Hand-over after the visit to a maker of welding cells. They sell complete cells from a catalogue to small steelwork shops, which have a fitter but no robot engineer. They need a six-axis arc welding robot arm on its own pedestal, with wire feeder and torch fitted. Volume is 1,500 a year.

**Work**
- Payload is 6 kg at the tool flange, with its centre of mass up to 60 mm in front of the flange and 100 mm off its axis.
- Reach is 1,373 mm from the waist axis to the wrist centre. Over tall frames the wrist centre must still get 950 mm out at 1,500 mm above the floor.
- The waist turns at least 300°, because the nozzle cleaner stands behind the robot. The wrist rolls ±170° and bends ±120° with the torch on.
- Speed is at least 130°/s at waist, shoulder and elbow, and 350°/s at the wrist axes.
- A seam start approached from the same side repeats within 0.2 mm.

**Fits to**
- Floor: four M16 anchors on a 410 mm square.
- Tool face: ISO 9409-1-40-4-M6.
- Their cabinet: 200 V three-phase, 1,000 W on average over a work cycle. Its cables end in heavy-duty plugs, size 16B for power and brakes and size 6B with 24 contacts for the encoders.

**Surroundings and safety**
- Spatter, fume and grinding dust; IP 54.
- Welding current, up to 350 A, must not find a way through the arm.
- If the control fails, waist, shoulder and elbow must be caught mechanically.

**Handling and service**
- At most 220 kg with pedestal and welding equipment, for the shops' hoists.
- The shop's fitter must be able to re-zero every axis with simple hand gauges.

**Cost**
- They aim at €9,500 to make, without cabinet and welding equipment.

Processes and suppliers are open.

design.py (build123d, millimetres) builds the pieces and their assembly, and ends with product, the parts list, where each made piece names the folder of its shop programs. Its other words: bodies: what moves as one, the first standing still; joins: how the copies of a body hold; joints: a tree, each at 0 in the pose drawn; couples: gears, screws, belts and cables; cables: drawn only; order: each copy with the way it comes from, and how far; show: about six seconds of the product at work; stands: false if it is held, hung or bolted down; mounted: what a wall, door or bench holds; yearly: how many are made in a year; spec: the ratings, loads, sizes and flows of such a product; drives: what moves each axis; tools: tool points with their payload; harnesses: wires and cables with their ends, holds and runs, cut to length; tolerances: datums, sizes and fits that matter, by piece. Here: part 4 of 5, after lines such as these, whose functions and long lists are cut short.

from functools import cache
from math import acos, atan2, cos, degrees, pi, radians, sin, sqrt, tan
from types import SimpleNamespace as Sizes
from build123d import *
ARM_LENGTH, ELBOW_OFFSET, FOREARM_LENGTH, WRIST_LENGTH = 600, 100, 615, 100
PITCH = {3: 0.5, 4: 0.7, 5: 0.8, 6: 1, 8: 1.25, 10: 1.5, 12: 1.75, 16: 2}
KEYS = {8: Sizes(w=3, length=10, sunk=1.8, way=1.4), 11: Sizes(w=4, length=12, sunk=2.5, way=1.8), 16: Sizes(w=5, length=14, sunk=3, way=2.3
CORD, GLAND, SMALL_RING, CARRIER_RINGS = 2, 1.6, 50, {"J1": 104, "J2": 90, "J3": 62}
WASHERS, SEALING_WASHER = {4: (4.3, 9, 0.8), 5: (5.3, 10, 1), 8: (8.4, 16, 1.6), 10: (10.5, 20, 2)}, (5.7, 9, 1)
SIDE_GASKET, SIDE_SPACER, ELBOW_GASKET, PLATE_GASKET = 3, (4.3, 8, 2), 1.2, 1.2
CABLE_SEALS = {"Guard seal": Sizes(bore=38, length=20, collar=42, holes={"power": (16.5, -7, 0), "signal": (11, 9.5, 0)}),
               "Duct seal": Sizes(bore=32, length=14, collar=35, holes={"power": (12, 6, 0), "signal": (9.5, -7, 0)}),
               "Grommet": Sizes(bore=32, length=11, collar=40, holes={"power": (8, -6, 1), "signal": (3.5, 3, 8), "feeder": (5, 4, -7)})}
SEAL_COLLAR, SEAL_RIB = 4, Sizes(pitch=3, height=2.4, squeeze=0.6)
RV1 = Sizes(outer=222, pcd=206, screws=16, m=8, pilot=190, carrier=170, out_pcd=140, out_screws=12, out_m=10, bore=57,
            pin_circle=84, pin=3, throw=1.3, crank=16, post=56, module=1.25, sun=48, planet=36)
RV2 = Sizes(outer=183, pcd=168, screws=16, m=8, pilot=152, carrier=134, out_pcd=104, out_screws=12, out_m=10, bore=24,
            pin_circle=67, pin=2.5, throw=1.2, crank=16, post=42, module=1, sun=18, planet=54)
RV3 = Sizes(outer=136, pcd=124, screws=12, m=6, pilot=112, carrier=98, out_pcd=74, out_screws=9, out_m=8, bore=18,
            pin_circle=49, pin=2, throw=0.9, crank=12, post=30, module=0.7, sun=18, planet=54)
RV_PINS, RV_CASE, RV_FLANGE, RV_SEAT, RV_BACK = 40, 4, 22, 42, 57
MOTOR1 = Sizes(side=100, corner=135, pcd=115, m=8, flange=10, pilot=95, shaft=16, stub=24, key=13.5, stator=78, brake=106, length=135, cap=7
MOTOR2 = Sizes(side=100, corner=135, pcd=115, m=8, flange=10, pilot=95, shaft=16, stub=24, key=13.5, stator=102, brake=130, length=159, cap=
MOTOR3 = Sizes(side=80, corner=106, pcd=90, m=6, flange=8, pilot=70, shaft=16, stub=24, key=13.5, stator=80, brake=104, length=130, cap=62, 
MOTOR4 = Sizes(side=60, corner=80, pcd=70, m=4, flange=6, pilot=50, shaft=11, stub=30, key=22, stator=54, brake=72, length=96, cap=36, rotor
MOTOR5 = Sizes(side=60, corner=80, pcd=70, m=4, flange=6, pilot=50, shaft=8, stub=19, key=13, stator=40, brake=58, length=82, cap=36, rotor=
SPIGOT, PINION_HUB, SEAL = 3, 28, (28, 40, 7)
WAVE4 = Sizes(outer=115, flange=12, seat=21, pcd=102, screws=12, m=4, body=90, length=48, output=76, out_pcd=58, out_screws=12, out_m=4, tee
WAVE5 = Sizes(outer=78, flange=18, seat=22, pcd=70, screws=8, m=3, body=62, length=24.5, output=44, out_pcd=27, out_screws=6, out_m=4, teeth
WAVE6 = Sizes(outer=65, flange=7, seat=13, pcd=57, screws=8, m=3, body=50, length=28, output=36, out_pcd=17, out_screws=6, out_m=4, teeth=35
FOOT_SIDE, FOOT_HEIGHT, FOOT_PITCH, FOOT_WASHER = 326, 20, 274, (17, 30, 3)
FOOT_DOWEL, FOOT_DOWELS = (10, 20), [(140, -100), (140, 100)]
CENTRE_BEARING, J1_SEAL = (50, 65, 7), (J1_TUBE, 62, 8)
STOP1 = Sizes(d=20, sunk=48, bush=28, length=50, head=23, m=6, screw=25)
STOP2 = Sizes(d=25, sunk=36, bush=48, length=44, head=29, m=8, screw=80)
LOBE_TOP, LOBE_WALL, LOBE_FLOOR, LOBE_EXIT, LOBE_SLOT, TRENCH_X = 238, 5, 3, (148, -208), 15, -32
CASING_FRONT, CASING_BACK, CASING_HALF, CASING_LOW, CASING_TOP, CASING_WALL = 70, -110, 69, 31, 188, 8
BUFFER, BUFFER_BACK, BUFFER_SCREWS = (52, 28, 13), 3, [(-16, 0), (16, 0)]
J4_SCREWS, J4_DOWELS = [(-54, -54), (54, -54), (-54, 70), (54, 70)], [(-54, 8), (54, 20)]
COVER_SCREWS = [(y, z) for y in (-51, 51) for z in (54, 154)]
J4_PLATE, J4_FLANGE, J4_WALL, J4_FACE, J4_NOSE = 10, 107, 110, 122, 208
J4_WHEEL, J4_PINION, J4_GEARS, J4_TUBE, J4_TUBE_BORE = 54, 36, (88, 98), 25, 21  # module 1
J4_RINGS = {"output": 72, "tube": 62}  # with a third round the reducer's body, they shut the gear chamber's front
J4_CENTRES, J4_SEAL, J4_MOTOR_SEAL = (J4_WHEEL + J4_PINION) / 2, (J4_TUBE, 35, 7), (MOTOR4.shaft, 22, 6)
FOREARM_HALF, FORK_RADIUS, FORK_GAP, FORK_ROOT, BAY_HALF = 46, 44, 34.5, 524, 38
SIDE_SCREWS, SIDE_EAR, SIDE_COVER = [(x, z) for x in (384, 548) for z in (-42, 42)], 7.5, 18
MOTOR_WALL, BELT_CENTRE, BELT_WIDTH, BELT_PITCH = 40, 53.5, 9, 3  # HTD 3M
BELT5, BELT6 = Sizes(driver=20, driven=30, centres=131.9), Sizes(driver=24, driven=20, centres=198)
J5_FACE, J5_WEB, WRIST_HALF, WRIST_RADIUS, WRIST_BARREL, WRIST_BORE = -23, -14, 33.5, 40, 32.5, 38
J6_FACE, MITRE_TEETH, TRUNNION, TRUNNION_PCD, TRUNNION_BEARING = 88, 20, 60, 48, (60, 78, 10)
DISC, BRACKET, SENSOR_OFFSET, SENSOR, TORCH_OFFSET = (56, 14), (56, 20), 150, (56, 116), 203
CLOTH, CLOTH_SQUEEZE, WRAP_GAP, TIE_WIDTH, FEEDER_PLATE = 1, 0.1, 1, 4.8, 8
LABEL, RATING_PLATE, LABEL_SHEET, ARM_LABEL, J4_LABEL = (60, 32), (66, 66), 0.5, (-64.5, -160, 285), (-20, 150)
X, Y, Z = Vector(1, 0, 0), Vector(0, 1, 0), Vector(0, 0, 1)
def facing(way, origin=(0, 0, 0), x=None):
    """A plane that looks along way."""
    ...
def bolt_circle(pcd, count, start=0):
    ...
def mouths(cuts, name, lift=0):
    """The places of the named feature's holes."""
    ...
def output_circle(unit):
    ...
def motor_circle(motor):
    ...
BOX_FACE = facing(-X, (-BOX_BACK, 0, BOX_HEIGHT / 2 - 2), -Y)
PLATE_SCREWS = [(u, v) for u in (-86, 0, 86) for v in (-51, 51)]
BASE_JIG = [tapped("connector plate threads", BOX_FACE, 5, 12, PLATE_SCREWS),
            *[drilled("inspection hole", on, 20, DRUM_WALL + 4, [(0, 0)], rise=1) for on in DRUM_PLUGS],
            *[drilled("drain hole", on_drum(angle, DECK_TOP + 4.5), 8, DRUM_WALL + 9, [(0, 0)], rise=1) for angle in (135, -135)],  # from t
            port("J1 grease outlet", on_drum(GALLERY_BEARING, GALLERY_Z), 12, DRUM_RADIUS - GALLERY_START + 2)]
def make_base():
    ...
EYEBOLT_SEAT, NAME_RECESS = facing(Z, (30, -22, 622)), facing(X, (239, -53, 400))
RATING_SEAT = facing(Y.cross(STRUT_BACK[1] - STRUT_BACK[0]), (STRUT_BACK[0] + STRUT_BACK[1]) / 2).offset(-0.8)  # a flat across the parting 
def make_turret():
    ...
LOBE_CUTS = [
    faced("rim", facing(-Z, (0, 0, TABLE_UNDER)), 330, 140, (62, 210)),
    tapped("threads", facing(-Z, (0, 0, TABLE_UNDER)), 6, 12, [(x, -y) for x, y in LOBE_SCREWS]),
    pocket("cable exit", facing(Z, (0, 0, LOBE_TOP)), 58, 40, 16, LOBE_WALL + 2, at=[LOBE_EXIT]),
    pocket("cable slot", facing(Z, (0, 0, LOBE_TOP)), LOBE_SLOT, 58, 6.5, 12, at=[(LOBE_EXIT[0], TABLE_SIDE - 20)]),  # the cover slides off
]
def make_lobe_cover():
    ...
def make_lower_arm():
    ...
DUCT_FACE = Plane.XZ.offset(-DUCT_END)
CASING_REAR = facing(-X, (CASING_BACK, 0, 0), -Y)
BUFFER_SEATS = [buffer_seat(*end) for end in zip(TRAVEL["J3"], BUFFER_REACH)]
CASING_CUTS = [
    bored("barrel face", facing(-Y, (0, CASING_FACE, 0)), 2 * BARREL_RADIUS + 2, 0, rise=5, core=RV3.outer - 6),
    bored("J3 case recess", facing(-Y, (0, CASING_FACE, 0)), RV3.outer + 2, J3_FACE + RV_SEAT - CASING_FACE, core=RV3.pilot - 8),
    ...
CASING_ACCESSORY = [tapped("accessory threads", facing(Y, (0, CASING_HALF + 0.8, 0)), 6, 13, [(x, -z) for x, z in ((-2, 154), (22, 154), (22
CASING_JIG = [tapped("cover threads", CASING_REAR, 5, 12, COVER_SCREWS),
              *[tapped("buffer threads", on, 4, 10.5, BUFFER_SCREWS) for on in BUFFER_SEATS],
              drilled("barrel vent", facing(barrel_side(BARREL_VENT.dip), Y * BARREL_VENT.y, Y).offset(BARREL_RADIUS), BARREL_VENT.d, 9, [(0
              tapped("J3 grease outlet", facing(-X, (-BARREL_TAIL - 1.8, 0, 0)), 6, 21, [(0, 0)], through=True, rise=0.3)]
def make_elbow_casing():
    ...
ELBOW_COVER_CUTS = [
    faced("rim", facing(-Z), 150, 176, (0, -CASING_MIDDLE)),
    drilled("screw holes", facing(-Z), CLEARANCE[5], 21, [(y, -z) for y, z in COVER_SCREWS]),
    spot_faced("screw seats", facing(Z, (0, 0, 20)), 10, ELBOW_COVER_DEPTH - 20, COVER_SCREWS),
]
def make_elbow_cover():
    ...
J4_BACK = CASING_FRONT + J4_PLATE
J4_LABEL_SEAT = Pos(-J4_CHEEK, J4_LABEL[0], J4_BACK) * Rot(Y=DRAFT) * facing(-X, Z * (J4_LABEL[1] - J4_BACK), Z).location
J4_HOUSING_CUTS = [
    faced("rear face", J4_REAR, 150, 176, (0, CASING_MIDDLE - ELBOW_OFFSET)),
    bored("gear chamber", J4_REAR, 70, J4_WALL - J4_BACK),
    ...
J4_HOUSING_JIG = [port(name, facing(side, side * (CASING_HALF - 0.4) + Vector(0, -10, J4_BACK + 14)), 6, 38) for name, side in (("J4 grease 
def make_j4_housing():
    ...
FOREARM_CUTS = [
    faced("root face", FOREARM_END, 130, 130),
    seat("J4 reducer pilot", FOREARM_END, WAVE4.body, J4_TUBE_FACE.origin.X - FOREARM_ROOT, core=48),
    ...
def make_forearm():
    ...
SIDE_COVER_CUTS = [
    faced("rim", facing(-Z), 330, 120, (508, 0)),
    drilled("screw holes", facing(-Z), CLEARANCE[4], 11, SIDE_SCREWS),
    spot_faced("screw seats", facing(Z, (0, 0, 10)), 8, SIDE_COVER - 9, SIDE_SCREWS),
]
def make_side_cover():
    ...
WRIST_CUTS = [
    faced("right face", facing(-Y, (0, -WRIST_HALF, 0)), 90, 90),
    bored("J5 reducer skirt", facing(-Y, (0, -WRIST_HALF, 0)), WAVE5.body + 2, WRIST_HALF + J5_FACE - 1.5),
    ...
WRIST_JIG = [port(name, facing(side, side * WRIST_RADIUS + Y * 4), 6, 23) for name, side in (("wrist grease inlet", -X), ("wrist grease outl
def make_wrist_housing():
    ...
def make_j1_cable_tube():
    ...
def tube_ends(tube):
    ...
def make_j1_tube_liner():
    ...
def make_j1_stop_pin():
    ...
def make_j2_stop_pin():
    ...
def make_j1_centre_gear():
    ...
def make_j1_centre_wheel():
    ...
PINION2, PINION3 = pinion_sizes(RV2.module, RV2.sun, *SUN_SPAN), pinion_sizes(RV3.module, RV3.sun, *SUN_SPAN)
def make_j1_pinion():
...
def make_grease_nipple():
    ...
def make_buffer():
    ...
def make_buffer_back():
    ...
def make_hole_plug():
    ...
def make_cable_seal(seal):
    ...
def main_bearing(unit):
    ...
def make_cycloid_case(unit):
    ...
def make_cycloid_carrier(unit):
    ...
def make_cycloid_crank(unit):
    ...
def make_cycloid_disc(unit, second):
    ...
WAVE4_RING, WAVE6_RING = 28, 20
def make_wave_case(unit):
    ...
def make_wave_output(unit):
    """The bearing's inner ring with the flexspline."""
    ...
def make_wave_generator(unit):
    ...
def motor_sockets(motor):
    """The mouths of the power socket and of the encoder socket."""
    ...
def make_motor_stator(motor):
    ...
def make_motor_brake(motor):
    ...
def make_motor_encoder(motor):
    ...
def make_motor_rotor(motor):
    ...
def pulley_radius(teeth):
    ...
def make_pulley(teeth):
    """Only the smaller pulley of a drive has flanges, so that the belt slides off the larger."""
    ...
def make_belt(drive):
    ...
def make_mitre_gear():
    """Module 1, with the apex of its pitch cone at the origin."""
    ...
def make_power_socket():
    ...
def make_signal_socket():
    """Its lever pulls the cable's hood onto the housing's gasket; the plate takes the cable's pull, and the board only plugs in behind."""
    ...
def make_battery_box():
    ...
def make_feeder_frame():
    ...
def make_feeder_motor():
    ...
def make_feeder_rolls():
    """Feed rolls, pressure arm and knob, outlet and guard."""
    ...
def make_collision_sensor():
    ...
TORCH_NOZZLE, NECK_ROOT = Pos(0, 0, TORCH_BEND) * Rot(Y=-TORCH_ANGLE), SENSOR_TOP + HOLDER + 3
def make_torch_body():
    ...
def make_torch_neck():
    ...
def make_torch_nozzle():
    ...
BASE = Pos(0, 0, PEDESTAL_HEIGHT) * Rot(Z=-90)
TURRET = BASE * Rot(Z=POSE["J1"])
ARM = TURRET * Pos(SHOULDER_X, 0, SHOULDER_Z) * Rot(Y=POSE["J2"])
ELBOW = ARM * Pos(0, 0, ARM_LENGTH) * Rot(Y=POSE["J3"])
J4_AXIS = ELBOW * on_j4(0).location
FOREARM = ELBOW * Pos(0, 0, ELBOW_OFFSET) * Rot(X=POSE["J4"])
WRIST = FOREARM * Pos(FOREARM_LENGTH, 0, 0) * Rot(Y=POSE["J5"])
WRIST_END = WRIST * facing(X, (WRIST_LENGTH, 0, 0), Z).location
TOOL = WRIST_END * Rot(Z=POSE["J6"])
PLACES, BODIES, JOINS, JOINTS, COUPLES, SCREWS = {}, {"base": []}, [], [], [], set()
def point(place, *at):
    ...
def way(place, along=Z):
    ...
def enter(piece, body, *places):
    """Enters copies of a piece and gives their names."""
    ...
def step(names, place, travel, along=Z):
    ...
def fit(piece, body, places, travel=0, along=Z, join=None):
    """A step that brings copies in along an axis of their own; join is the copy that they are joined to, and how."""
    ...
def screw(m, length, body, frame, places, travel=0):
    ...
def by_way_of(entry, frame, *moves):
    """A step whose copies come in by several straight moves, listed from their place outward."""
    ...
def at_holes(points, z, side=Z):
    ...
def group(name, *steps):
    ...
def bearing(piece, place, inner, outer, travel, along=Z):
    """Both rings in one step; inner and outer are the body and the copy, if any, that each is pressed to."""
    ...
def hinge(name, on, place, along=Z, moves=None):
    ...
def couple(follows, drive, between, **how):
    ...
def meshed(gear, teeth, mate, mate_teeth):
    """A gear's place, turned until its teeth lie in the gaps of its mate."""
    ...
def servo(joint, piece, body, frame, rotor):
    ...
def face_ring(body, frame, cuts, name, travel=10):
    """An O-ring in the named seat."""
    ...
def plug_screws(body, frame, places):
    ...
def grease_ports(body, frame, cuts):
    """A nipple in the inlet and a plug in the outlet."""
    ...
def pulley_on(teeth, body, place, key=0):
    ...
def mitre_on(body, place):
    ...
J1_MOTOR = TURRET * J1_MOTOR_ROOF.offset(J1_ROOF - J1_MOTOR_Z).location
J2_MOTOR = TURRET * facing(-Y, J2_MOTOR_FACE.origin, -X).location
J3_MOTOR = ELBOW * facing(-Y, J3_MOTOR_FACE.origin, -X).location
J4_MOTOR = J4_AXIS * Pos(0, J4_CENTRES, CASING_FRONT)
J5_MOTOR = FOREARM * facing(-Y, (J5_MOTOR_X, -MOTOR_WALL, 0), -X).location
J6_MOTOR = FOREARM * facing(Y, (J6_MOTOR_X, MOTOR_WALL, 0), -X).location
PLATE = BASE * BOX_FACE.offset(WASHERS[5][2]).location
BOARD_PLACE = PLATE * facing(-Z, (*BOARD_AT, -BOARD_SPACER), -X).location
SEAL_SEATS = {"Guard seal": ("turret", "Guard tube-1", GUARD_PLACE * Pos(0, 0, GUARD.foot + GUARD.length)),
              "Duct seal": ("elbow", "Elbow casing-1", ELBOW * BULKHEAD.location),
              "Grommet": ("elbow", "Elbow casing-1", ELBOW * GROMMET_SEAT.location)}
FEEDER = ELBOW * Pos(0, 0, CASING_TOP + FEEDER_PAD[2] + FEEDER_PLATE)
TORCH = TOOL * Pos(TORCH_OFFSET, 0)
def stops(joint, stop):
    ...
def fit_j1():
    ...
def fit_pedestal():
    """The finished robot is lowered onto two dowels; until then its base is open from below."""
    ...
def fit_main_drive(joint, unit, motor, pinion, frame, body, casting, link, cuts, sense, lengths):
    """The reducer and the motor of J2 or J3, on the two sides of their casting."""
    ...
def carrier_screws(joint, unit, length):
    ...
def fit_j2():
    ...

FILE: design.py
def fit_wrist():
    case5, output5 = FOREARM * facing(-Y, (FOREARM_LENGTH, J5_FACE, 0)).location, WRIST * facing(-Y, (0, J5_FACE, 0)).location
    case6, output6 = WRIST * facing(-X, (J6_FACE, 0, 0), Z).location, TOOL * facing(-Z, (0, 0, FLANGE_BACK)).location
    trunnion, mitre = WRIST * facing(Y).location, WRIST * facing(X, x=Z).location
    cross = trunnion * Rot(Z=180 / MITRE_TEETH)
    hinge("J5 input", "forearm", case5)
    hinge("J6 input", "wrist", case6)
    hinge("cross shaft", "wrist", trunnion * Pos(0, 0, WRIST_HALF))
    couple("J5 input", "J5", ["J5 wave generator-1", "J5 flexspline-1"], ratio=WAVE5.ratio, unit=True)
    couple("J5 rotor", "J5 input", [f"Pulley {BELT5.driver} teeth-1", f"Pulley {BELT5.driven} teeth-1"], belt="J5 belt-1")
    couple("J6 input", "J6", ["J6 wave generator-1", "J6 flexspline-1"], ratio=WAVE6.ratio, unit=True)
    couple("cross shaft", "J6 input", ["Mitre gear-1", "Mitre gear-2"], ratio=1)
    couple("J6 rotor", "cross shaft", [f"Pulley {BELT6.driver} teeth-1", f"Pulley {BELT6.driven} teeth-2"], belt="J6 belt-1")
    reducer5 = enter("J5 circular spline", "forearm", case5 * Rot(Z=180 / WAVE5.screws)) + enter("J5 flexspline", "wrist", output5) + enter("J5 wave generator", "J5 input", case5)
    reducer6 = enter("J6 circular spline", "wrist", case6) + enter("J6 flexspline", "flange", output6) + enter("J6 wave generator", "J6 input", case6)
    seats = (("cross shaft", "Cross shaft-1"), ("wrist", None))
    # The outer rings of the cross shaft's bearings slide into the trunnion, with medium-strength anaerobic retaining compound
    JOINS.extend([f"Cross shaft bearing outer ring-{k}", "Trunnion-1", "glue"] for k in (1, 2))
    benches = [
        group("cross shaft", fit("Cross shaft", "cross shaft", cross), bearing("Cross shaft bearing", trunnion * Pos(0, 0, FOREARM_HALF - CROSS_BEARING[2]), *seats, 25)),
        group("trunnion",
              fit("Trunnion", "wrist", trunnion),
              bearing("Trunnion bearing", trunnion * Pos(0, 0, TRUNNION_STEP), ("wrist", "Trunnion-1"), ("forearm", None), 30),
              fit(f"O-ring {WRIST_BORE - 2 * CORD}x{CORD}", "wrist", trunnion * Pos(0, 0, sum(TRUNNION_GROOVE) / 2), 10, -Z),
              fit("Cross shaft oil seal", "wrist", trunnion * facing(-Z, Z * (FOREARM_HALF - CROSS_BEARING[2] - 2)).location, 20, -Z, ("Trunnion-1", "press")),
              bearing("Cross shaft bearing", trunnion * Pos(0, 0, MITRE_BACK), *seats, 10, -Z),
              # The ram bears on both rings of the shaft's bearing, and the anvil on both rings of the other
              step(["@cross shaft"], cross, 50),
              *mitre_on("cross shaft", cross)),
        group("wrist housing", fit("Wrist housing", "wrist", WRIST), *grease_ports("wrist", WRIST, WRIST_JIG)),
        group("J6 reducer", {"put": reducer6}, fit(f"O-ring {WAVE6.body - 2 * CORD}x{CORD}", "wrist", case6 * Pos(0, 0, WAVE6_RING), 70), *mitre_on("J6 input", mitre)),
        group("tool flange",
              fit("Tool flange", "flange", TOOL),
              fit("Flange dowel", "flange", TOOL * mouths(TOOL_FLANGE_CUTS, "pin hole", -7)[0], 15, Z, ("Tool flange-1", "press"))),  # m6 in H7, set with retaining compound
    ]
    pulley, key = Pos(0, 0, BELT_CENTRE - MOTOR_WALL), MOTOR_WALL + MOTOR5.key - BELT_CENTRE
    return benches, [
        *[s for joint, frame in (("J5", J5_MOTOR), ("J6", J6_MOTOR)) for s in (
            step(servo(joint, "Wrist motor", "forearm", frame, frame)["put"], frame, 120, -Z),
            fit("Washer M4", "forearm", [frame * at for at in at_holes(motor_circle(MOTOR5), FOREARM_HALF - MOTOR_WALL)], 10),
            screw(MOTOR5.m, 12, "forearm", frame, at_holes(motor_circle(MOTOR5), FOREARM_HALF - MOTOR_WALL + WASHERS[4][2])))],
        step(["@wrist housing"], FOREARM, 120, X),
        step(reducer5, case5, 40),
        screw(WAVE5.m, 10, "forearm", FOREARM, mouths(FOREARM_CUTS, "J5 reducer threads", WAVE5.seat - WAVE5.flange)),
        screw(WAVE5.out_m, 12, "wrist", WRIST, mouths(WRIST_CUTS, "J5 output screw seats")),
        step(["@trunnion"], trunnion, 50),
        screw(4, 16, "wrist", trunnion, mouths(TRUNNION_CUTS, "screw seats")),
        step(["@J6 reducer"], case6, 80, -Z),
        screw(WAVE6.m, 12, "wrist", WRIST, mouths(WRIST_CUTS, "J6 reducer threads", WAVE6.seat - WAVE6.flange)),
        step(["@tool flange"], TOOL, 10),
        screw(WAVE6.out_m, 12, "flange", TOOL, mouths(TOOL_FLANGE_CUTS, "reducer screw holes")),
        *pulley_on(BELT5.driver, "J5 rotor", J5_MOTOR * pulley, key),
        *pulley_on(BELT5.driven, "J5 input", case5 * Pos(0, 0, BELT_CENTRE + J5_FACE)),
        *pulley_on(BELT6.driver, "J6 rotor", J6_MOTOR * pulley, key),
        *pulley_on(BELT6.driven, "cross shaft", cross * Pos(0, 0, BELT_CENTRE)),
        *[{**fit(f"{joint} belt", "forearm", FOREARM * facing(side, X * FOREARM_LENGTH + side * BELT_CENTRE).location), "in_place": "wound"} for joint, side in (("J5", -Y), ("J6", Y))],
    ]


def fit_upper_arm():
    axis = FOREARM * facing(X).location
    case, output = axis * Pos(0, 0, J4_FACE), J4_AXIS * Pos(0, 0, J4_FACE)
    pinion = meshed(J4_AXIS * Pos(0, J4_CENTRES), J4_PINION, J4_AXIS, J4_WHEEL)
    hinge("J4 input", "elbow", output)
    couple("J4 input", "J4", ["J4 wave generator-1", "J4 circular spline-1"], ratio=WAVE4.ratio + 1, unit=True)
    couple("J4 rotor", "J4 input", ["J4 pinion-1", "J4 gear-1"], ratio=-J4_WHEEL / J4_PINION)
    reducer = enter("J4 circular spline", "forearm", case) + enter("J4 flexspline", "elbow", output) + enter("J4 wave generator", "J4 input", output)
    j3_benches, j3_drive = fit_main_drive("J3", RV3, MOTOR3, PINION3, J3_MOTOR, "elbow", "Elbow casing-1", ELBOW, CASING_CUTS, -1, (30, 20))
    wrist_benches, wrist = fit_wrist()
    buffers = [s for on in BUFFER_SEATS for at in [ELBOW * on.location]
               for s in (step(enter("Buffer", "elbow", at) + enter("Buffer back", "elbow", at), at, 10), screw(4, 12, "elbow", at, at_holes(BUFFER_SCREWS, BUFFER_BACK), 25))]
    return [
        *j3_benches,
        group("elbow",
              fit("Elbow casing", "elbow", ELBOW),
              *j3_drive,
              plug_screws("elbow", ELBOW, mouths(CASING_JIG, "J3 grease outlet")),
              plug_screws("elbow", ELBOW, mouths(CASING_ACCESSORY, "accessory threads")),
              *buffers,
              fit("J4 dowel", "elbow", [J4_AXIS * Pos(*at, CASING_FRONT - 10) for at in J4_DOWELS], 20, Z, ("Elbow casing-1", "press"))),
        step(["@elbow"], ELBOW, 140, Y),
        *carrier_screws("J3", RV3, 80),
        *wrist_benches,
        group("J4 drive",
              fit("J4 motor plate", "elbow", J4_AXIS),
              fit("J4 tube oil seal", "elbow", J4_AXIS * Pos(0, 0, J4_BACK - J4_SEAL[2]), 15, Z, ("J4 motor plate-1", "press")),
              fit("J4 motor oil seal", "elbow", J4_MOTOR * Pos(0, 0, J4_PLATE - J4_MOTOR_SEAL[2]), 15, Z, ("J4 motor plate-1", "press")),
              step(servo("J4", "J4 motor", "elbow", J4_MOTOR, pinion * Pos(0, 0, CASING_FRONT))["put"], J4_MOTOR, 40, -Z),
              screw(MOTOR4.m, 12, "elbow", J4_MOTOR, at_holes(motor_circle(MOTOR4), -MOTOR4.flange, -Z), 100),
              fit("J4 key", "J4 rotor", pinion * Pos(0, 0, CASING_FRONT + MOTOR4.key), 6, X),
              fit("J4 pinion", "J4 rotor", pinion, 30), fit("Set screw M4, thread lock", "J4 rotor", pinion * mouths(J4_PINION_CUTS, "set screw thread")[0], 16)),
        group("J4 tube", fit("J4 cable tube", "forearm", axis), *[fit("J4 tube liner", "forearm", axis * end, 70, Z, ("J4 cable tube-1", "press")) for end in tube_ends(J4_TUBE_PROFILE)]),
        group("J4 housing", fit("J4 housing", "elbow", J4_AXIS), face_ring("elbow", J4_AXIS, J4_HOUSING_CUTS, "reducer O-ring groove", 100), *grease_ports("elbow", J4_AXIS, J4_HOUSING_JIG)),
        group("J4 reducer", {"put": reducer}, fit(f"O-ring {WAVE4.body - 2 * CORD}x{CORD}", "forearm", case * Pos(0, 0, WAVE4_RING), 30)),
        group("forearm",
              fit("Forearm", "forearm", FOREARM),
              *wrist,
              face_ring("forearm", FOREARM, FOREARM_CUTS, "cable tube O-ring seat", 60),
              step(["@J4 tube"], axis, 60, -Z),
              screw(4, 10, "forearm", FOREARM, mouths(FOREARM_CUTS, "cable tube threads", 4)),
              step(["@J4 reducer"], case, 120, -Z),
              screw(WAVE4.m, 20, "forearm", FOREARM, mouths(FOREARM_CUTS, "J4 reducer threads", WAVE4.seat - WAVE4.flange)),
              step(["@J4 housing"], J4_AXIS, 150, -Z),
              screw(WAVE4.out_m, 20, "elbow", J4_AXIS, mouths(J4_HOUSING_CUTS, "reducer screw holes")),
              fit("J4 gear", "J4 input", J4_AXIS, 50, -Z),
              screw(3, 20, "J4 input", J4_AXIS, mouths(J4_GEAR_CUTS, "screw holes")),
              step(["@J4 drive"], J4_AXIS, 40, -Z)),
        step(["@forearm"], J4_AXIS, 120),
        screw(8, 40, "elbow", J4_AXIS, mouths(J4_HOUSING_CUTS, "casing screw seats"), 160),
    ]


def fit_covers():
    socket, signal, batteries = (PLATE * Pos(*at, PANEL) for at in (POWER_SOCKET, SIGNAL_SOCKET, BATTERY_BOX))
    rear, sides = ELBOW * CASING_REAR.location, [FOREARM * facing(side, side * FOREARM_HALF).location for side in (-Y, Y)]
    cap = rear * Pos(0, 0, WASHERS[5][2])
    return [
        *[fit(name, body, place, CABLE_SEALS[name].length + 2, Z, (housing, "press")) for name, (body, housing, place) in SEAL_SEATS.items()],
        group("connectors",
              fit("Connector plate", "base", PLATE),
              fit("Power socket", "base", socket, 30), screw(4, 10, "base", socket, at_holes(POWER_SOCKET_HOLES, SOCKET_FLANGE)),
              fit("Battery box", "base", batteries, 20), fit("Screw M4x10, nylon patch", "base", [batteries * at for at in at_holes(BATTERY_BOX_HOLES, SOCKET_FLANGE)], 11),
              fit("Earth lock washer", "base", PLATE * at_holes([EARTH_STUD], 0, -Z)[0], 10),
              fit("Earth stud", "base", PLATE * at_holes([EARTH_STUD], -LOCK_WASHER[2], -Z)[0], 10),
              fit("Signal socket", "base", signal, 30), screw(4, 10, "base", signal, at_holes(SIGNAL_SOCKET_HOLES, SOCKET_FLANGE)),
              fit("Board spacer", "base", [BOARD_PLACE * at for at in at_holes(BOARD_HOLES, -BOARD_SPACER)], 20),
              fit("Encoder board", "base", BOARD_PLACE, 20), screw(3, 20, "base", BOARD_PLACE, at_holes(BOARD_HOLES, BOARD_THICKNESS))),
        fit("Plate gasket", "base", BASE * BOX_FACE.location, 10), fit("Washer M5", "base", [BASE * at for at in mouths(BASE_JIG, "connector plate threads")], 10),
        step(["@connectors"], PLATE, 50),
        screw(5, 16, "base", PLATE, at_holes(PLATE_SCREWS, PANEL)),
        by_way_of(fit("Lobe cover", "turret", TURRET), TURRET, Z * 80, Y * -160),
        by_way_of(screw(6, 12, "turret", TURRET, mouths(LOBE_CUTS, "threads", LOBE_FLOOR)), TURRET, Z * -22, Y * -160),
        *stops("J2", STOP2),
        fit("Duct cover", "elbow", ELBOW * DUCT_FACE.location, 20),
        screw(4, 10, "elbow", ELBOW, mouths(CASING_CUTS, "duct cover threads", SHEET)),
        fit("Elbow gasket", "elbow", rear, 10), fit("Washer M5", "elbow", [rear * Pos(*at) for at in COVER_SCREWS], 10),
        fit("Elbow cover", "elbow", cap, 30), screw(5, 30, "elbow", cap, mouths(ELBOW_COVER_CUTS, "screw seats")),
        *[s for side in sides for lid in [side * Pos(0, 0, SIDE_SPACER[2])] for s in (
            fit("Side gasket", "forearm", side, 30, Z, ("Forearm-1", "glue")), fit("Cover spacer", "forearm", [side * Pos(*at) for at in SIDE_SCREWS], 20),
            fit("Side cover", "forearm", lid, 30), screw(4, 20, "forearm", lid, mouths(SIDE_COVER_CUTS, "screw seats")))],
        fit("Rating plate", "turret", TURRET * RATING_SEAT.location, 20, Z, ("Turret-1", "glue")),
        fit("Name plate", "turret", TURRET * NAME_RECESS.location, 20, Z, ("Turret-1", "glue")),
        fit("Name plate", "lower arm", ARM * facing(-X, ARM_LABEL).location, 20, Z, ("Lower arm-1", "glue")),
        fit("Warning plate", "elbow", J4_AXIS * J4_LABEL_SEAT, 10, Z, ("J4 housing-1", "glue")),
    ]


def ties(name, places, core, body="flange"):
    """Cable ties that bind a sleeve to what it shields."""
    entry = fit(f"{name} tie", body, places, join=(f"{name} sleeve-1", "tie"))
    JOINS.extend([[tie, core, "tie"] for tie in entry["put"]] if name == "Bracket" else [[f"{name} sleeve-1", core, "clamp"]])
    return {**entry, "in_place": "tied"}


def fit_welding_gear():
    feeder = [name for part in ("frame", "motor", "rolls") for name in enter(f"Feeder {part}", "elbow", FEEDER)]
    neck = enter("Torch neck", "flange", TORCH) + enter("Torch nozzle", "flange", TORCH)
    sensor, plate = TOOL * Pos(SENSOR_OFFSET, 0), FEEDER * Pos(0, 0, -FEEDER_PLATE)
    return [
        fit("Insulating pad", "elbow", ELBOW * Pos(0, 0, CASING_TOP), 20),
        fit("Feeder plate", "elbow", plate, 20),
        fit("Feeder bush", "elbow", [plate * at for at in mouths(FEEDER_PLATE_CUTS, "casing screw holes")], 20),
        screw(6, 30, "elbow", plate, mouths(FEEDER_PLATE_CUTS, "casing screw holes", BUSH.rim)),
        step(feeder, FEEDER, 30), screw(6, 12, "elbow", FEEDER, at_holes(FEEDER_SCREWS, 6)),
        group("torch",
              fit("Torch bracket", "flange", TOOL),
              fit("Flange dowel", "flange", TOOL * mouths(BRACKET_CUTS, "pin hole", -7)[0], 15, Z, ("Torch bracket-1", "press")),
              fit("Insulating bush", "flange", [TOOL * at for at in mouths(BRACKET_CUTS, "flange screw holes")], 25),
              fit("Collision sensor", "flange", sensor * Pos(0, 0, BRACKET_TOP), 20), screw(5, 30, "flange", TOOL, at_holes(SENSOR_SCREWS[0], DISC[1], -Z)),
              fit("Sensor sleeve", "flange", sensor, 130), ties("Sensor", [sensor * Pos(0, 0, BRACKET_TOP + z) * Rot(Z=-90) for z in (28, 84)], "Collision sensor-1"),
              fit("Torch holder", "flange", TOOL, 20), screw(5, 30, "flange", TOOL, mouths(HOLDER_CUTS, "sensor screw holes")),
              fit("Torch body", "flange", TORCH, 40, -Z, ("Torch holder-1", "clamp")), screw(6, 25, "flange", TOOL, [CLAMP_SEAT.location]),
              step(neck, TORCH, 30)),
        fit("Insulating disc", "flange", TOOL, 45),
        fit("Wrist sleeve", "wrist", WRIST_END, 100), ties("Wrist", [WRIST_END * Pos(0, 0, WRIST_SLEEVE[0] + 10)], "Wrist housing-1", "wrist"),
        step(["@torch"], TOOL, 30), screw(6, 45, "flange", TOOL, mouths(BRACKET_CUTS, "flange screw holes", BUSH.rim)),
        fit("Bracket sleeve", "flange", TOOL, 50), ties("Bracket", [TOOL * Plane.YZ.offset(x).location for x in (54, 108)], "Torch bracket-1"),
    ]


ARM_STEPS = fit_j1() + [{"put": ["@waist"]}] + fit_j2() + fit_upper_arm() + fit_covers()
ORDER = [s for s in ARM_STEPS if "group" in s] + [group("robot", *[s for s in ARM_STEPS if "put" in s])] + fit_pedestal() + fit_welding_gear()


def copies(piece, shape):
    return [place * shape for place in PLACES[piece]]


if __name__ == "__main__":
    assembly = Compound(children=[
        *copies("J1 reducer case", make_cycloid_case(RV1)),  # J1 reducer case
        *copies("J1 reducer carrier", make_cycloid_carrier(RV1)),  # J1 reducer carrier
        *copies("J1 main bearing outer ring", make_outer_ring(*main_bearing(RV1))),  # J1 main bearing outer ring
        *copies("J1 main bearing inner ring", make_inner_ring(*main_bearing(RV1))),  # J1 main bearing inner ring
        *copies("J1 crank gear", make_cycloid_crank(RV1)),  # J1 crank gear
        *copies("J1 cycloid disc A", make_cycloid_disc(RV1, False)),  # J1 cycloid disc A
        *copies("J1 cycloid disc B", make_cycloid_disc(RV1, True)),  # J1 cycloid disc B
        *copies("J1 input bearing outer ring", make_outer_ring(*CENTRE_BEARING)),  # J1 input bearing outer ring
        *copies("J1 input bearing inner ring", make_inner_ring(*CENTRE_BEARING)),  # J1 input bearing inner ring
        *copies("Key", make_key(MOTOR1.shaft)),  # Key
        *copies("J1 pinion", make_j1_pinion()),  # J1 pinion
        *copies("Sealing washer", make_ring(*SEALING_WASHER)),  # Sealing washer
        *copies("J1 O-ring", make_o_ring(RV1.pilot - 2 * CORD, CORD)),  # J1 O-ring
        *copies("J1 motor adapter", make_j1_motor_adapter()),  # J1 motor adapter
        *copies("Motor oil seal", make_oil_seal(*SEAL)),  # Motor oil seal
        *copies("O-ring 46x2", make_o_ring(46, CORD)),  # O-ring 46x2
        *copies("J1 motor stator", make_motor_stator(MOTOR1)),  # J1 motor stator
        *copies("J1 motor brake", make_motor_brake(MOTOR1)),  # J1 motor brake
        *copies("J1 motor encoder", make_motor_encoder(MOTOR1)),  # J1 motor encoder
        *copies("J1 motor rotor", make_motor_rotor(MOTOR1)),  # J1 motor rotor
        *copies("Turret", make_turret()),  # Turret
        *copies("J1 tube oil seal", make_oil_seal(*J1_SEAL)),  # J1 tube oil seal
        *copies("Centre gear bearing inner ring", make_inner_ring(*CENTRE_BEARING)),  # Centre gear bearing inner ring
        *copies("Centre gear bearing outer ring", make_outer_ring(*CENTRE_BEARING)),  # Centre gear bearing outer ring
        *copies("J1 centre gear", make_j1_centre_gear()),  # J1 centre gear
        *copies("J1 centre wheel", make_j1_centre_wheel()),  # J1 centre wheel
        *copies("Stop bush", make_stop_bush(STOP1)),  # Stop bush
        *copies("J1 stop pin", make_j1_stop_pin()),  # J1 stop pin
        *copies("J2 stop bush", make_stop_bush(STOP2)),  # J2 stop bush
        *copies("J2 stop pin", make_j2_stop_pin()),  # J2 stop pin
        *copies("Lobe floor", make_lobe_floor()),  # Lobe floor
        *copies("Tie bracket", make_tie_bracket()),  # Tie bracket
        *copies("Guard foot", make_guard_foot()),  # Guard foot
        *copies("Guard tube", make_guard_tube()),  # Guard tube
        *copies("Guard gasket", make_guard_gasket()),  # Guard gasket
        *copies("Guard seal", make_cable_seal(CABLE_SEALS["Guard seal"])),  # Guard seal
        *copies("Nut M5", make_nut()),  # Nut M5
        *copies("Grease nipple", make_grease_nipple()),  # Grease nipple
        *copies("Screw plug M6, thread seal", make_set_screw(6, 8)),  # Screw plug M6, thread seal
        *copies("Screw plug M12, thread seal", make_set_screw(12, 12)),  # Screw plug M12, thread seal
        *copies("Base", make_base()),  # Base
        *copies("Hole plug", make_hole_plug()),  # Hole plug
        *copies("O-ring 58x2", make_o_ring(58, CORD)),  # O-ring 58x2
        *copies("O-ring 68x2", make_o_ring(68, CORD)),  # O-ring 68x2
        *copies("O-ring 100x2", make_o_ring(100, CORD)),  # O-ring 100x2

        *copies("J1 cable tube", make_j1_cable_tube()),  # J1 cable tube
        *copies("J1 tube liner", make_j1_tube_liner()),  # J1 tube liner
        *copies("Pedestal foot", make_pedestal_foot()),  # Pedestal foot
        *copies("Pedestal column", make_pedestal_column()),  # Pedestal column
        *copies("Pedestal top", make_pedestal_top()),  # Pedestal top
        *copies("Foot washer", make_ring(*FOOT_WASHER)),  # Foot washer
        *copies("Foot dowel", make_dowel(*FOOT_DOWEL)),  # Foot dowel
        *copies("J2 reducer case", make_cycloid_case(RV2)),  # J2 reducer case
        *copies("J2 reducer carrier", make_cycloid_carrier(RV2)),  # J2 reducer carrier
        *copies("J2 main bearing outer ring", make_outer_ring(*main_bearing(RV2))),  # J2 main bearing outer ring
        *copies("J2 main bearing inner ring", make_inner_ring(*main_bearing(RV2))),  # J2 main bearing inner ring
        *copies("J2 crank gear", make_cycloid_crank(RV2)),  # J2 crank gear
        *copies("J2 cycloid disc A", make_cycloid_disc(RV2, False)),  # J2 cycloid disc A
        *copies("J2 cycloid disc B", make_cycloid_disc(RV2, True)),  # J2 cycloid disc B
        *copies("J2 O-ring", make_o_ring(RV2.pilot - 2 * CORD, CORD)),  # J2 O-ring
        *copies("J2 motor stator", make_motor_stator(MOTOR2)),  # J2 motor stator
        *copies("J2 motor brake", make_motor_brake(MOTOR2)),  # J2 motor brake
        *copies("J2 motor encoder", make_motor_encoder(MOTOR2)),  # J2 motor encoder
        *copies("J2 motor rotor", make_motor_rotor(MOTOR2)),  # J2 motor rotor
        *copies("J2 pinion", make_j2_pinion()),  # J2 pinion
        *copies("Lower arm", make_lower_arm()),  # Lower arm
        *copies("O-ring 86x2", make_o_ring(86, CORD)),  # O-ring 86x2
        *copies("Cable strap", make_cable_strap()),  # Cable strap
        *copies("Zeroing block", make_zeroing_block()),  # Zeroing block
        *copies("Washer M10", make_ring(*WASHERS[10])),  # Washer M10
        *copies("Washer M8", make_ring(*WASHERS[8])),  # Washer M8
        *copies("J4 circular spline", make_wave_case(WAVE4)),  # J4 circular spline
        *copies("J4 flexspline", make_wave_output(WAVE4)),  # J4 flexspline
        *copies("J4 wave generator", make_wave_generator(WAVE4)),  # J4 wave generator
        *copies("J3 reducer case", make_cycloid_case(RV3)),  # J3 reducer case
        *copies("J3 reducer carrier", make_cycloid_carrier(RV3)),  # J3 reducer carrier
        *copies("J3 main bearing outer ring", make_outer_ring(*main_bearing(RV3))),  # J3 main bearing outer ring
        *copies("J3 main bearing inner ring", make_inner_ring(*main_bearing(RV3))),  # J3 main bearing inner ring
        *copies("J3 crank gear", make_cycloid_crank(RV3)),  # J3 crank gear
        *copies("J3 cycloid disc A", make_cycloid_disc(RV3, False)),  # J3 cycloid disc A
        *copies("J3 cycloid disc B", make_cycloid_disc(RV3, True)),  # J3 cycloid disc B
        *copies("J3 O-ring", make_o_ring(RV3.pilot - 2 * CORD, CORD)),  # J3 O-ring
        *copies("J3 motor stator", make_motor_stator(MOTOR3)),  # J3 motor stator
        *copies("J3 motor brake", make_motor_brake(MOTOR3)),  # J3 motor brake
        *copies("J3 motor encoder", make_motor_encoder(MOTOR3)),  # J3 motor encoder
        *copies("J3 motor rotor", make_motor_rotor(MOTOR3)),  # J3 motor rotor
        *copies("J3 pinion", make_j3_pinion()),  # J3 pinion
        *copies("J5 circular spline", make_wave_case(WAVE5)),  # J5 circular spline
        *copies("J5 flexspline", make_wave_output(WAVE5)),  # J5 flexspline
        *copies("J5 wave generator", make_wave_generator(WAVE5)),  # J5 wave generator
        *copies("J6 circular spline", make_wave_case(WAVE6)),  # J6 circular spline
        *copies("J6 flexspline", make_wave_output(WAVE6)),  # J6 flexspline
        *copies("J6 wave generator", make_wave_generator(WAVE6)),  # J6 wave generator
        *copies("Trunnion", make_trunnion()),  # Trunnion
        *copies("O-ring 34x2", make_o_ring(34, CORD)),  # O-ring 34x2
        *copies("Cross shaft oil seal", make_oil_seal(*CROSS_SEAL)),  # Cross shaft oil seal
        *copies("Cross shaft bearing inner ring", make_inner_ring(*CROSS_BEARING)),  # Cross shaft bearing inner ring
        *copies("Cross shaft bearing outer ring", make_outer_ring(*CROSS_BEARING)),  # Cross shaft bearing outer ring
        *copies("Cross shaft", make_cross_shaft()),  # Cross shaft
        *copies("Mitre gear", make_mitre_gear()),  # Mitre gear
        *copies("Wrist key", make_key(MOTOR5.shaft)),  # Wrist key
        *copies("Set screw M3, thread lock", make_set_screw(3, 4)),  # Set screw M3, thread lock
        *copies("Wrist motor stator", make_motor_stator(MOTOR5)),  # Wrist motor stator
        *copies("Wrist motor brake", make_motor_brake(MOTOR5)),  # Wrist motor brake
        *copies("Wrist motor encoder", make_motor_encoder(MOTOR5)),  # Wrist motor encoder
        *copies("Wrist motor rotor", make_motor_rotor(MOTOR5)),  # Wrist motor rotor
        *copies("Washer M4", make_ring(*WASHERS[4])),  # Washer M4
        *copies("Wrist housing", make_wrist_housing()),  # Wrist housing
        *copies("Trunnion bearing inner ring", make_inner_ring(*TRUNNION_BEARING)),  # Trunnion bearing inner ring
        *copies("Trunnion bearing outer ring", make_outer_ring(*TRUNNION_BEARING)),  # Trunnion bearing outer ring
        *copies("Tool flange", make_tool_flange()),  # Tool flange
        *copies("Pulley 20 teeth", make_pulley(20)),  # Pulley 20 teeth
        *copies("Pulley 30 teeth", make_pulley(30)),  # Pulley 30 teeth
        *copies("Pulley 24 teeth", make_pulley(24)),  # Pulley 24 teeth
        *copies("J5 belt", make_belt(BELT5)),  # J5 belt
        *copies("J6 belt", make_belt(BELT6)),  # J6 belt
        *copies("Elbow casing", make_elbow_casing()),  # Elbow casing
        *copies("Buffer", make_buffer()),  # Buffer
        *copies("Buffer back", make_buffer_back()),  # Buffer back
        *copies("Duct seal", make_cable_seal(CABLE_SEALS["Duct seal"])),  # Duct seal
        *copies("Grommet", make_cable_seal(CABLE_SEALS["Grommet"])),  # Grommet
        *copies("J4 dowel", make_dowel(6, 28)),  # J4 dowel
        *copies("J4 motor plate", make_j4_motor_plate()),  # J4 motor plate
        *copies("J4 tube oil seal", make_oil_seal(*J4_SEAL)),  # J4 tube oil seal
        *copies("J4 motor oil seal", make_oil_seal(*J4_MOTOR_SEAL)),  # J4 motor oil seal
        *copies("J4 motor stator", make_motor_stator(MOTOR4)),  # J4 motor stator
        *copies("J4 motor brake", make_motor_brake(MOTOR4)),  # J4 motor brake
        *copies("J4 motor encoder", make_motor_encoder(MOTOR4)),  # J4 motor encoder
        *copies("J4 motor rotor", make_motor_rotor(MOTOR4)),  # J4 motor rotor
        *copies("J4 pinion", make_j4_pinion()),  # J4 pinion
        *copies("J4 key", make_key(MOTOR4.shaft)),  # J4 key
        *copies("Set screw M4, thread lock", make_set_screw(4, 6)),  # Set screw M4, thread lock
        *copies("Forearm", make_forearm()),  # Forearm
        *copies("J4 cable tube", make_j4_cable_tube()),  # J4 cable tube
        *copies("J4 tube liner", make_j4_tube_liner()),  # J4 tube liner
        *copies("J4 housing", make_j4_housing()),  # J4 housing
        *copies("J4 gear", make_j4_gear()),  # J4 gear
        *copies("Connector plate", make_connector_plate()),  # Connector plate
        *copies("Plate gasket", make_plate_gasket()),  # Plate gasket
        *copies("Power socket", make_power_socket()),  # Power socket
        *copies("Battery box", make_battery_box()),  # Battery box
        *copies("Earth lock washer", make_ring(*LOCK_WASHER)),  # Earth lock washer
        *copies("Earth stud", make_screw(5, 6)),  # Earth stud
        *copies("Earth screw", make_screw(5, 8)),  # Earth screw
        *copies("Signal socket", make_signal_socket()),  # Signal socket
        *copies("Board spacer", make_ring(3.2, 6, BOARD_SPACER)),  # Board spacer
        *copies("Encoder board", make_encoder_board()),  # Encoder board
        *copies("Lobe cover", make_lobe_cover()),  # Lobe cover
        *copies("Duct cover", make_duct_cover()),  # Duct cover
        *copies("Elbow gasket", make_elbow_gasket()),  # Elbow gasket
        *copies("Washer M5", make_ring(*WASHERS[5])),  # Washer M5
        *copies("Elbow cover", make_elbow_cover()),  # Elbow cover
        *copies("Side gasket", make_side_gasket()),  # Side gasket
        *copies("Cover spacer", make_ring(*SIDE_SPACER)),  # Cover spacer
        *copies("Side cover", make_side_cover()),  # Side cover
        *copies("Rating plate", make_rating_plate()),  # Rating plate
        *copies("Name plate", make_name_plate()),  # Name plate
        *copies("Warning plate", make_name_plate()),  # Warning plate
        *copies("Feeder frame", make_feeder_frame()),  # Feeder frame
        *copies("Feeder motor", make_feeder_motor()),  # Feeder motor
        *copies("Feeder rolls", make_feeder_rolls()),  # Feeder rolls
        *copies("Torch neck", make_torch_neck()),  # Torch neck
        *copies("Torch nozzle", make_torch_nozzle()),  # Torch nozzle
        *copies("Feeder plate", make_feeder_plate()),  # Feeder plate
        *copies("Insulating pad", make_insulating_pad()),  # Insulating pad
        *copies("Feeder bush", make_insulating_bush(BUSH.short)),  # Feeder bush
        *copies("Torch bracket", make_torch_bracket()),  # Torch bracket
        *copies("Flange dowel", make_dowel(6, 16)),  # Flange dowel
        *copies("Insulating bush", make_insulating_bush(BUSH.length)),  # Insulating bush
        *copies("Collision sensor", make_collision_sensor()),  # Collision sensor
        *copies("Sensor sleeve", make_sensor_sleeve()),  # Sensor sleeve
        *copies("Sensor tie", make_round_tie(SENSOR[0])),  # Sensor tie
        *copies("Torch holder", make_torch_holder()),  # Torch holder
        *copies("Torch body", make_torch_body()),  # Torch body
        *copies("Insulating disc", make_insulating_disc()),  # Insulating disc
        *copies("Wrist sleeve", make_wrist_sleeve()),  # Wrist sleeve
        *copies("Wrist tie", make_round_tie(2 * WRIST_BARREL, 0.3)),  # Wrist tie
        *copies("Bracket sleeve", make_bracket_sleeve()),  # Bracket sleeve
        *copies("Bracket tie", make_bracket_tie()),  # Bracket tie
        *copies("Screw M3x10, thread lock", make_screw(3, 10)),  # Screw M3x10, thread lock
        *copies("Screw M3x12, thread lock", make_screw(3, 12)),  # Screw M3x12, thread lock
        *copies("Screw M3x20, thread lock", make_screw(3, 20)),  # Screw M3x20, thread lock
        *copies("Screw M4x10, thread lock", make_screw(4, 10)),  # Screw M4x10, thread lock
        *copies("Screw M4x12, thread lock", make_screw(4, 12)),  # Screw M4x12, thread lock
        *copies("Screw M4x16, thread lock", make_screw(4, 16)),  # Screw M4x16, thread lock
        *copies("Screw M4x20, thread lock", make_screw(4, 20)),  # Screw M4x20, thread lock
        *copies("Screw M5x12, thread lock", make_screw(5, 12)),  # Screw M5x12, thread lock
        *copies("Screw M5x16, thread lock", make_screw(5, 16)),  # Screw M5x16, thread lock
        *copies("Screw M5x30, thread lock", make_screw(5, 30)),  # Screw M5x30, thread lock
        *copies("Screw M5x40, thread lock", make_screw(5, 40)),  # Screw M5x40, thread lock
        *copies("Screw M5x45, thread lock", make_screw(5, 45)),  # Screw M5x45, thread lock
        *copies("Screw M6x12, thread lock", make_screw(6, 12)),  # Screw M6x12, thread lock
        *copies("Screw M6x20, thread lock", make_screw(6, 20)),  # Screw M6x20, thread lock
        *copies("Screw M6x25, thread lock", make_screw(6, 25)),  # Screw M6x25, thread lock
        *copies("Screw M6x30, thread lock", make_screw(6, 30)),  # Screw M6x30, thread lock
        *copies("Screw M6x45, thread lock", make_screw(6, 45)),  # Screw M6x45, thread lock
        *copies("Screw M8x22, thread lock", make_screw(8, 22)),  # Screw M8x22, thread lock
        *copies("Screw M8x35, thread lock", make_screw(8, 35)),  # Screw M8x35, thread lock
        *copies("Screw M8x40, thread lock", make_screw(8, 40)),  # Screw M8x40, thread lock
        *copies("Screw M8x80, thread lock", make_screw(8, 80)),  # Screw M8x80, thread lock
        *copies("Screw M10x35, thread lock", make_screw(10, 35)),  # Screw M10x35, thread lock
        *copies("Screw M10x65, thread lock", make_screw(10, 65)),  # Screw M10x65, thread lock
        *copies("Screw M16x40, thread lock", make_screw(16, 40)),  # Screw M16x40, thread lock
        *copies("Screw M4x10, nylon patch", make_screw(4, 10)),  # Screw M4x10, nylon patch
    ])


# ---------------------------------------------------------------- parts list

YELLOW, BLUE, BLACK, STEEL, ZINC, CLOTH_FINISH = "#e8a524 paint", "#232d66 paint", "#1c1c1e paint", "steel", "zinc steel", "#c9a98a fabric"
MADE = [
    ("cast iron", YELLOW, ["Base"]),
    ("aluminium A356", YELLOW, ["Turret", "Lobe cover", "Lower arm", "Elbow casing", "Elbow cover", "J4 housing", "Forearm", "Side cover", "Wrist housing"]),  # all but the covers come from the foundry in temper T6
    ("aluminium 6061-T6", YELLOW, ["J4 motor plate"]),
    ("aluminium 6061-T6", "aluminium", ["J1 motor adapter", "Torch bracket", "Torch holder"]),
    ("aluminium 5052-H32", "aluminium", ["Rating plate", "Name plate"]),
    ("case-hardening steel 16MnCr5", STEEL, ["J1 centre gear", "J1 centre wheel", "J1 pinion", "J2 pinion", "J3 pinion", "J4 gear", "J4 pinion"]),
    ("steel C45", STEEL, ["Cross shaft"]),
    ("steel C45", "blackened steel", ["J1 cable tube", "J4 cable tube", "Trunnion", "Tool flange", "Zeroing block"]),
    ("structural steel S355", "blackened steel", ["J1 stop pin"]),
    ("alloy steel 42CrMo4", "blackened steel", ["J2 stop pin"]),
    ("acetal (POM)", "black plastic", ["J1 tube liner", "J4 tube liner"]),
    ("mild steel S235", BLUE, ["Pedestal foot", "Pedestal column", "Pedestal top"]),
    ("mild steel S235", BLACK, ["Feeder plate", "Guard foot", "Guard tube"]),
    ("mild steel S235", YELLOW, ["Connector plate"]),
    ("steel DC01", YELLOW, ["Duct cover", "Cable strap"]),
    ("structural steel S355", YELLOW, ["Lobe floor"]),
    ("structural steel S355", ZINC, ["Tie bracket"]),
    ("rubber NBR", "black rubber", ["Guard gasket", "Elbow gasket", "Plate gasket"]),
    ("foam", "black rubber", ["Side gasket"]),  # closed-cell EPDM with a self-adhesive back
    ("phenolic laminate", "#6b4226 plastic", ["Insulating disc", "Insulating pad"]),
    ("fabric", CLOTH_FINISH, ["Wrist sleeve", "Bracket sleeve", "Sensor sleeve"]),  # aramid welding cloth
    ("FR4", "green", ["Encoder board"]),
]


def bought(name, grams, finish=STEEL, material="steel", threads=()):
    return {"bought": name, "grams": grams, "finish": finish, "material": material, **({"threads": list(threads)} if threads else {})}


def threads(m, start, end, points=((0, 0),), male=False, pitch=None):
    return [{"male": male, "d": m, "pitch": pitch or PITCH[m], "from": [*at, start], "to": [*at, end]} for at in points]


def set_screw_thread(radius, z=0):
    return [{"male": False, "d": 3, "pitch": PITCH[3], "from": [-radius, 0, z], "to": [-4, 0, z]}]


def cycloid_parts(joint, unit, rating, grams):
    name = f"two-stage cycloidal reducer, {unit.outer} across, ratio {1 + RV_PINS * unit.planet // unit.sun}, {rating} N m, with angular contact main bearings"
    parts = ("reducer case", "reducer carrier", "crank gear", "cycloid disc A", "cycloid disc B", "main bearing outer ring", "main bearing inner ring", "input bearing outer ring", "input bearing inner ring")
    holes = {"reducer carrier": threads(unit.out_m, 0, 18, output_circle(unit))}
    return {f"{joint} {part}": bought(name, mass, threads=holes.get(part)) for part, mass in zip(parts, grams)} | {f"{joint} O-ring": {"bought": f"ORING {unit.pilot - 2 * CORD}x{CORD}"}}


def wave_parts(joint, unit, size, grams):
    name = f"strain wave reducer unit size {size}, ratio {unit.ratio}, with crossed roller bearing"
    holes = {"flexspline": threads(unit.out_m, 0, 9, output_circle(unit))}
    if unit is WAVE4:
        holes["wave generator"] = threads(3, J4_INPUT_END - J4_FACE, J4_INPUT_END - J4_FACE + 8, bolt_circle(J4_INPUT_PCD, 6))
    return {f"{joint} {part}": bought(name, mass, threads=holes.get(part)) for part, mass in zip(("circular spline", "flexspline", "wave generator"), grams)}


def motor_parts(piece, motor, watts, torque, brake, grams):
    name = f"AC servo motor 200 V {watts} W, {torque} N m at 3000 rpm, {5000 if motor.side > 60 else 6000} rpm at most, with 24 V brake {brake} N m and absolute encoder"
    name += f", keyed shaft {motor.shaft} x {motor.stub}" + ", tapped flange" * (motor is MOTOR5)
    holes = {"stator": motor is MOTOR5 and threads(motor.m, 0, -motor.flange, motor_circle(motor)), "rotor": motor.side > 60 and threads(5, motor.stub, motor.stub - 14)}
    finishes = {"stator": BLACK, "brake": BLACK, "encoder": "#26262a plastic", "rotor": STEEL}
    return {f"{piece} {part}": bought(name, mass, finish, threads=holes.get(part)) for (part, finish), mass in zip(finishes.items(), grams)}


def rings(piece, entry, grams=(None, None)):
    return {f"{piece} {ring} ring": bought(entry, mass) if mass else {"bought": entry} for ring, mass in zip(("inner", "outer"), grams)}


BUFFER_UNIT = "polyurethane pad buffer 92 Shore A on a steel back, {} x {} x {}".format(*BUFFER)
FEEDER_UNIT, NECK_UNIT = "MAG feed unit with four rolls, 24 V 80 W", "MAG swan neck 350 A, 45 degrees, with gas nozzle and contact tip"
PIECES = {
    **{name: {"folder": name.lower().replace(" ", "_"), "material": material, "finish": finish} for material, finish, names in MADE for name in names},
    "Warning plate": {"folder": "name_plate", "material": "aluminium 5052-H32", "finish": "black anodised aluminium"},
    **cycloid_parts("J1", RV1, 490, (4200, 5300, 290, 1180, 1180, 220, 105, 48, 22)),
    **cycloid_parts("J2", RV2, 600, (3000, 3000, 310, 690, 690, 175, 85)),
    **cycloid_parts("J3", RV3, 245, (1600, 1450, 180, 350, 350, 125, 60)),
    **wave_parts("J4", WAVE4, 25, (1500, 290, 280)),
    **wave_parts("J5", WAVE5, 17, (350, 125, 80)),
    **wave_parts("J6", WAVE6, 14, (360, 80, 70)),
    **motor_parts("J1 motor", MOTOR1, 1000, 3.2, 8, (2500, 1000, 200, 1000)),
    **motor_parts("J2 motor", MOTOR2, 1500, 4.8, 8, (3300, 1000, 200, 1300)),
    **motor_parts("J3 motor", MOTOR3, 750, 2.4, 2.5, (1700, 650, 150, 700)),
    **motor_parts("J4 motor", MOTOR4, 200, 0.64, 1.3, (700, 330, 70, 200)),
    **motor_parts("Wrist motor", MOTOR5, 100, 0.32, 0.4, (480, 270, 70, 130)),
    **rings("Centre gear bearing", "thin section ball bearing 6810 C3, 50 x 65 x 7", (20, 32)),
    **rings("Trunnion bearing", "thin section ball bearing 6812 2RS C3, 60 x 78 x 10", (40, 65)),
    **rings("Cross shaft bearing", "deep groove ball bearing 698 2Z C3, 8 x 19 x 6", (2.4, 4.8)),
    **{name: bought("radial shaft seal {} x {} x {} NBR".format(*size), grams, "black rubber", "rubber NBR")
       for name, size, grams in (("Motor oil seal", SEAL, 8), ("J1 tube oil seal", J1_SEAL, 20), ("J4 tube oil seal", J4_SEAL, 6), ("J4 motor oil seal", J4_MOTOR_SEAL, 3), ("Cross shaft oil seal", CROSS_SEAL, 2))},
    **{f"Pulley {teeth} teeth": bought(f"timing pulley HTD 3M, {teeth} teeth, bore 8 with keyway", teeth // 2, "aluminium", "aluminium", set_screw_thread(pulley_radius(teeth))) for teeth in (20, 24, 30)},
    "J5 belt": bought("timing belt HTD 3M, 9 wide, 339 long", 8, "black rubber", "rubber CR"),
    "J6 belt": bought("timing belt HTD 3M, 9 wide, 462 long", 11, "black rubber", "rubber CR"),
    "Mitre gear": bought(f"hardened mitre gear, module 1, {MITRE_TEETH} teeth, bore 8 with keyway", 20, threads=set_screw_thread(8, MITRE_SCREW)),
    **{name: bought("parallel key DIN 6885 A {w}x{w}x{length}".format(**vars(KEYS[motor.shaft])), grams) for name, motor, grams in (("Key", MOTOR1, 3), ("J4 key", MOTOR4, 1.4), ("Wrist key", MOTOR5, 0.7))},
    **{name: bought(f"polyurethane tube buffer 92 Shore A, {stop.d} x {stop.bush} x {stop.length}", grams, "black rubber", "TPU") for name, stop, grams in (("Stop bush", STOP1, 13), ("J2 stop bush", STOP2, 70))},
    "Buffer": bought(BUFFER_UNIT, 17, "black rubber", "TPU"),
    "Buffer back": bought(BUFFER_UNIT, 33, "blackened steel"),
    "Grease nipple": bought("grease nipple DIN 71412 A M6", 3, ZINC, threads=threads(6, 0, -5, male=True)),
    "Hole plug": bought("ribbed push-in plug for a 20 hole", 6, "#2a2422 plastic", "TPE"),
    **{name: bought(f"split ribbed cable sealing plug IP 65 for a {seal.bore} bore, with holes of " + " and ".join(f"{d}" for d, *_ in seal.holes.values()), grams, "black rubber", "rubber NBR")
       for (name, seal), grams in zip(CABLE_SEALS.items(), (24, 15, 14))},
    "Power socket": bought("heavy-duty panel socket size 16B with gasket and four crimp modules: 9 contacts 40 A and 12 contacts 10 A at 830 V, 17 contacts 10 A at 160 V, two earth terminals", 300, "#8d9094 paint", "aluminium"),
    "Signal socket": bought("heavy-duty panel socket size 6B, IP 65, with gasket, locking lever, 24 gold-plated contacts 10 A and board adapter", 170, "#8d9094 paint", "aluminium"),
    "Battery box": bought("encoder battery box 3.6 V with two lithium AA cells and panel gasket", 70, "black plastic", "ABS"),
    "Board spacer": bought(f"aluminium round spacer M3 x {BOARD_SPACER}, plain, outside 6", 0.8, "aluminium", "aluminium"),
    "Cover spacer": bought(f"aluminium round spacer M4 x {SIDE_SPACER[2]}, plain, outside {SIDE_SPACER[1]}", 0.2, "aluminium", "aluminium"),
    "Feeder frame": bought(FEEDER_UNIT, 1400, "#7fa9c4 paint", "aluminium"),
    "Feeder motor": bought(FEEDER_UNIT, 1700, "#77797c paint"),
    "Feeder rolls": bought(FEEDER_UNIT, 900),
    "Collision sensor": bought("torch collision sensor with 24 V break contact and locating pins", 700, BLACK, "aluminium", threads(5, 0, 12, bolt_circle(SENSOR_PCD[0], 4, 45)) + threads(5, SENSOR[1], SENSOR[1] - 12, bolt_circle(SENSOR_PCD[1], 4, 45))),
    "Torch body": bought("MAG torch body 350 A with locating key", 350, "#c9a98a plastic", "brass", threads(16, NECK_ROOT, NECK_ROOT - 14, pitch=1)),
    "Torch neck": bought(NECK_UNIT, 380, "#b9a08c plastic", "brass", threads(16, NECK_ROOT, NECK_ROOT - 12, male=True, pitch=1)),
    "Torch nozzle": bought(NECK_UNIT, 120, "copper", "copper"),
    **{f"{name} tie": bought(f"heat-stabilised cable tie, 4.8 wide, {length} long", 2, "#bfa184 plastic", "PA6") for name, length in (("Bracket", 300), ("Sensor", 250))},
    "Wrist tie": bought("stainless steel cable tie, 4.8 wide, 260 long", 4, material="stainless steel 304"),
    "Foot washer": {"bought": "ISO7089 M16"},
    "Foot dowel": {"bought": "ISO2338 10x20"},
    "J4 dowel": {"bought": "ISO2338 6x28"},
    "Flange dowel": {"bought": "ISO2338 6x16"},
    "Earth stud": {"bought": "ISO4762 M5x6"},
    "Earth screw": {"bought": "ISO4762 M5x8"},
    "Earth lock washer": bought("toothed lock washer DIN 6798 A 5.3", 0.3, ZINC),
    "Set screw M3, thread lock": {"bought": "ISO4026 M3x4"},
    "Set screw M4, thread lock": {"bought": "ISO4026 M4x6"},
    "Screw plug M6, thread seal": {"bought": "ISO4026 M6x8"},
    "Screw plug M12, thread seal": {"bought": "ISO4026 M12x12"},
    "Screw M4x10, nylon patch": {"bought": "ISO4762 M4x10", "finish": "blackened steel"},  # liquid thread lock would crack the battery box
    "Nut M5": {"bought": "ISO4032 M5"},
    **{f"Washer M{m}": {"bought": f"ISO7089 M{m}"} for m in WASHERS},
    **{f"O-ring {d - 2 * CORD}x{CORD}": {"bought": f"ORING {d - 2 * CORD}x{CORD}"} for d in (WRIST_BORE, SMALL_RING, *CARRIER_RINGS.values(), *J4_RINGS.values())},
    "Sealing washer": bought("bonded sealing washer 5.7 x 9 x 1, steel and NBR", 0.3, ZINC),
    **{name: bought(f"glass epoxy insulating sleeve with collar, for M6, {length} long", 1, "#b8b070 plastic", "FR4") for name, length in (("Insulating bush", BUSH.length), ("Feeder bush", BUSH.short))},
    **{f"Screw M{m}x{length}, thread lock": {"bought": f"ISO4762 M{m}x{length}", "finish": ZINC if m == 16 else "blackened steel"} for m, length in sorted(SCREWS)},
}


# ---------------------------------------------------------------- wiring
# Rails; all but the last come from the controller's cabinet, which holds their fuses, the amplifiers and the two-channel stop circuit:
#   200 V three-phase from one amplifier an axis, by the power socket and four wires a motor: J1 6 A, J2 8 A, J3 4.5 A, J4 1.6 A, J5 and J6 0.9 A
#     at peak torque 17, 23 and 11 A on the socket's 40 A contacts and on plugs for 28, 28 and 14 A; the wrist's 4.8 and 2.7 A on 10 A contacts
#   earth from the socket's two terminals to the base casting and to the connector plate; J1 to J3 each have a screw of their own in the base
#   24 V for the brakes, 0.3 to 0.5 A each, on two more wires a motor; a stop cuts the amplifiers and lets all brakes close
#   5 V, 0.55 A for the encoders, by the signal socket, the board and one cable of three twisted pairs an encoder
#     each screen's drain wire goes from the motor's plug to the board, and there to a contact of the socket and to the plate; 0 V stays off the frame
#   24 V, 3.3 A for the feeder's motor and 24 V through the collision sensor's break contact, on four wires of the power harness
#   3.6 V from the battery box, through the board's resettable fuse, keeps the encoders' counts
MOTORS = {"J1": (J1_MOTOR, MOTOR1, "J1 motor {}-1", 6), "J2": (J2_MOTOR, MOTOR2, "J2 motor {}-1", 8), "J3": (J3_MOTOR, MOTOR3, "J3 motor {}-1", 4.5),
          "J4": (J4_MOTOR, MOTOR4, "J4 motor {}-1", 1.6), "J5": (J5_MOTOR, MOTOR5, "Wrist motor {}-1", 0.9), "J6": (J6_MOTOR, MOTOR5, "Wrist motor {}-2", 0.9)}


def plug(on, by, mouth, **more):
    return {"on": on, "by": by, "at": point(mouth), "out": way(mouth), "row": way(mouth, X), **more}


def motor_plugs(signal):
    ends = {}
    for joint, (frame, motor, copy, _) in MOTORS.items():
        large = motor.side > 60
        part = "stator" if motor is MOTOR5 else "encoder" if large and signal else "brake"
        kind = {60: ("Micro-Fit 2x3", "DF11 2x4"), 80: ("M17 6", "M12 8"), 100: ("M23 6", "M12 8")}[motor.side][signal]
        ends[joint] = plug(copy.format(part), kind, frame * motor_sockets(motor)[signal].location, keyed="by length and label")
    return ends


def tie(on, frame, at, along):
    return {"tie": on, "at": point(frame, *at), "along": way(frame, along)}


def sealed(name, hole):
    """The grip of a cable seal; there the leads are bedded in butyl under the end of their sleeve, so that nothing creeps in between them."""
    seal, place = CABLE_SEALS[name], SEAL_SEATS[name][2]
    return {"by": f"{name}-1", "at": point(place, *seal.holes[hole][1:], (SEAL_COLLAR - seal.length) / 2), "along": way(place), "after": f"{name}-1"}


def sleeve(run):
    return {"via": run, "cover": "sleeve"}


def led(frame, *points):
    return [point(frame, *at) for at in points]
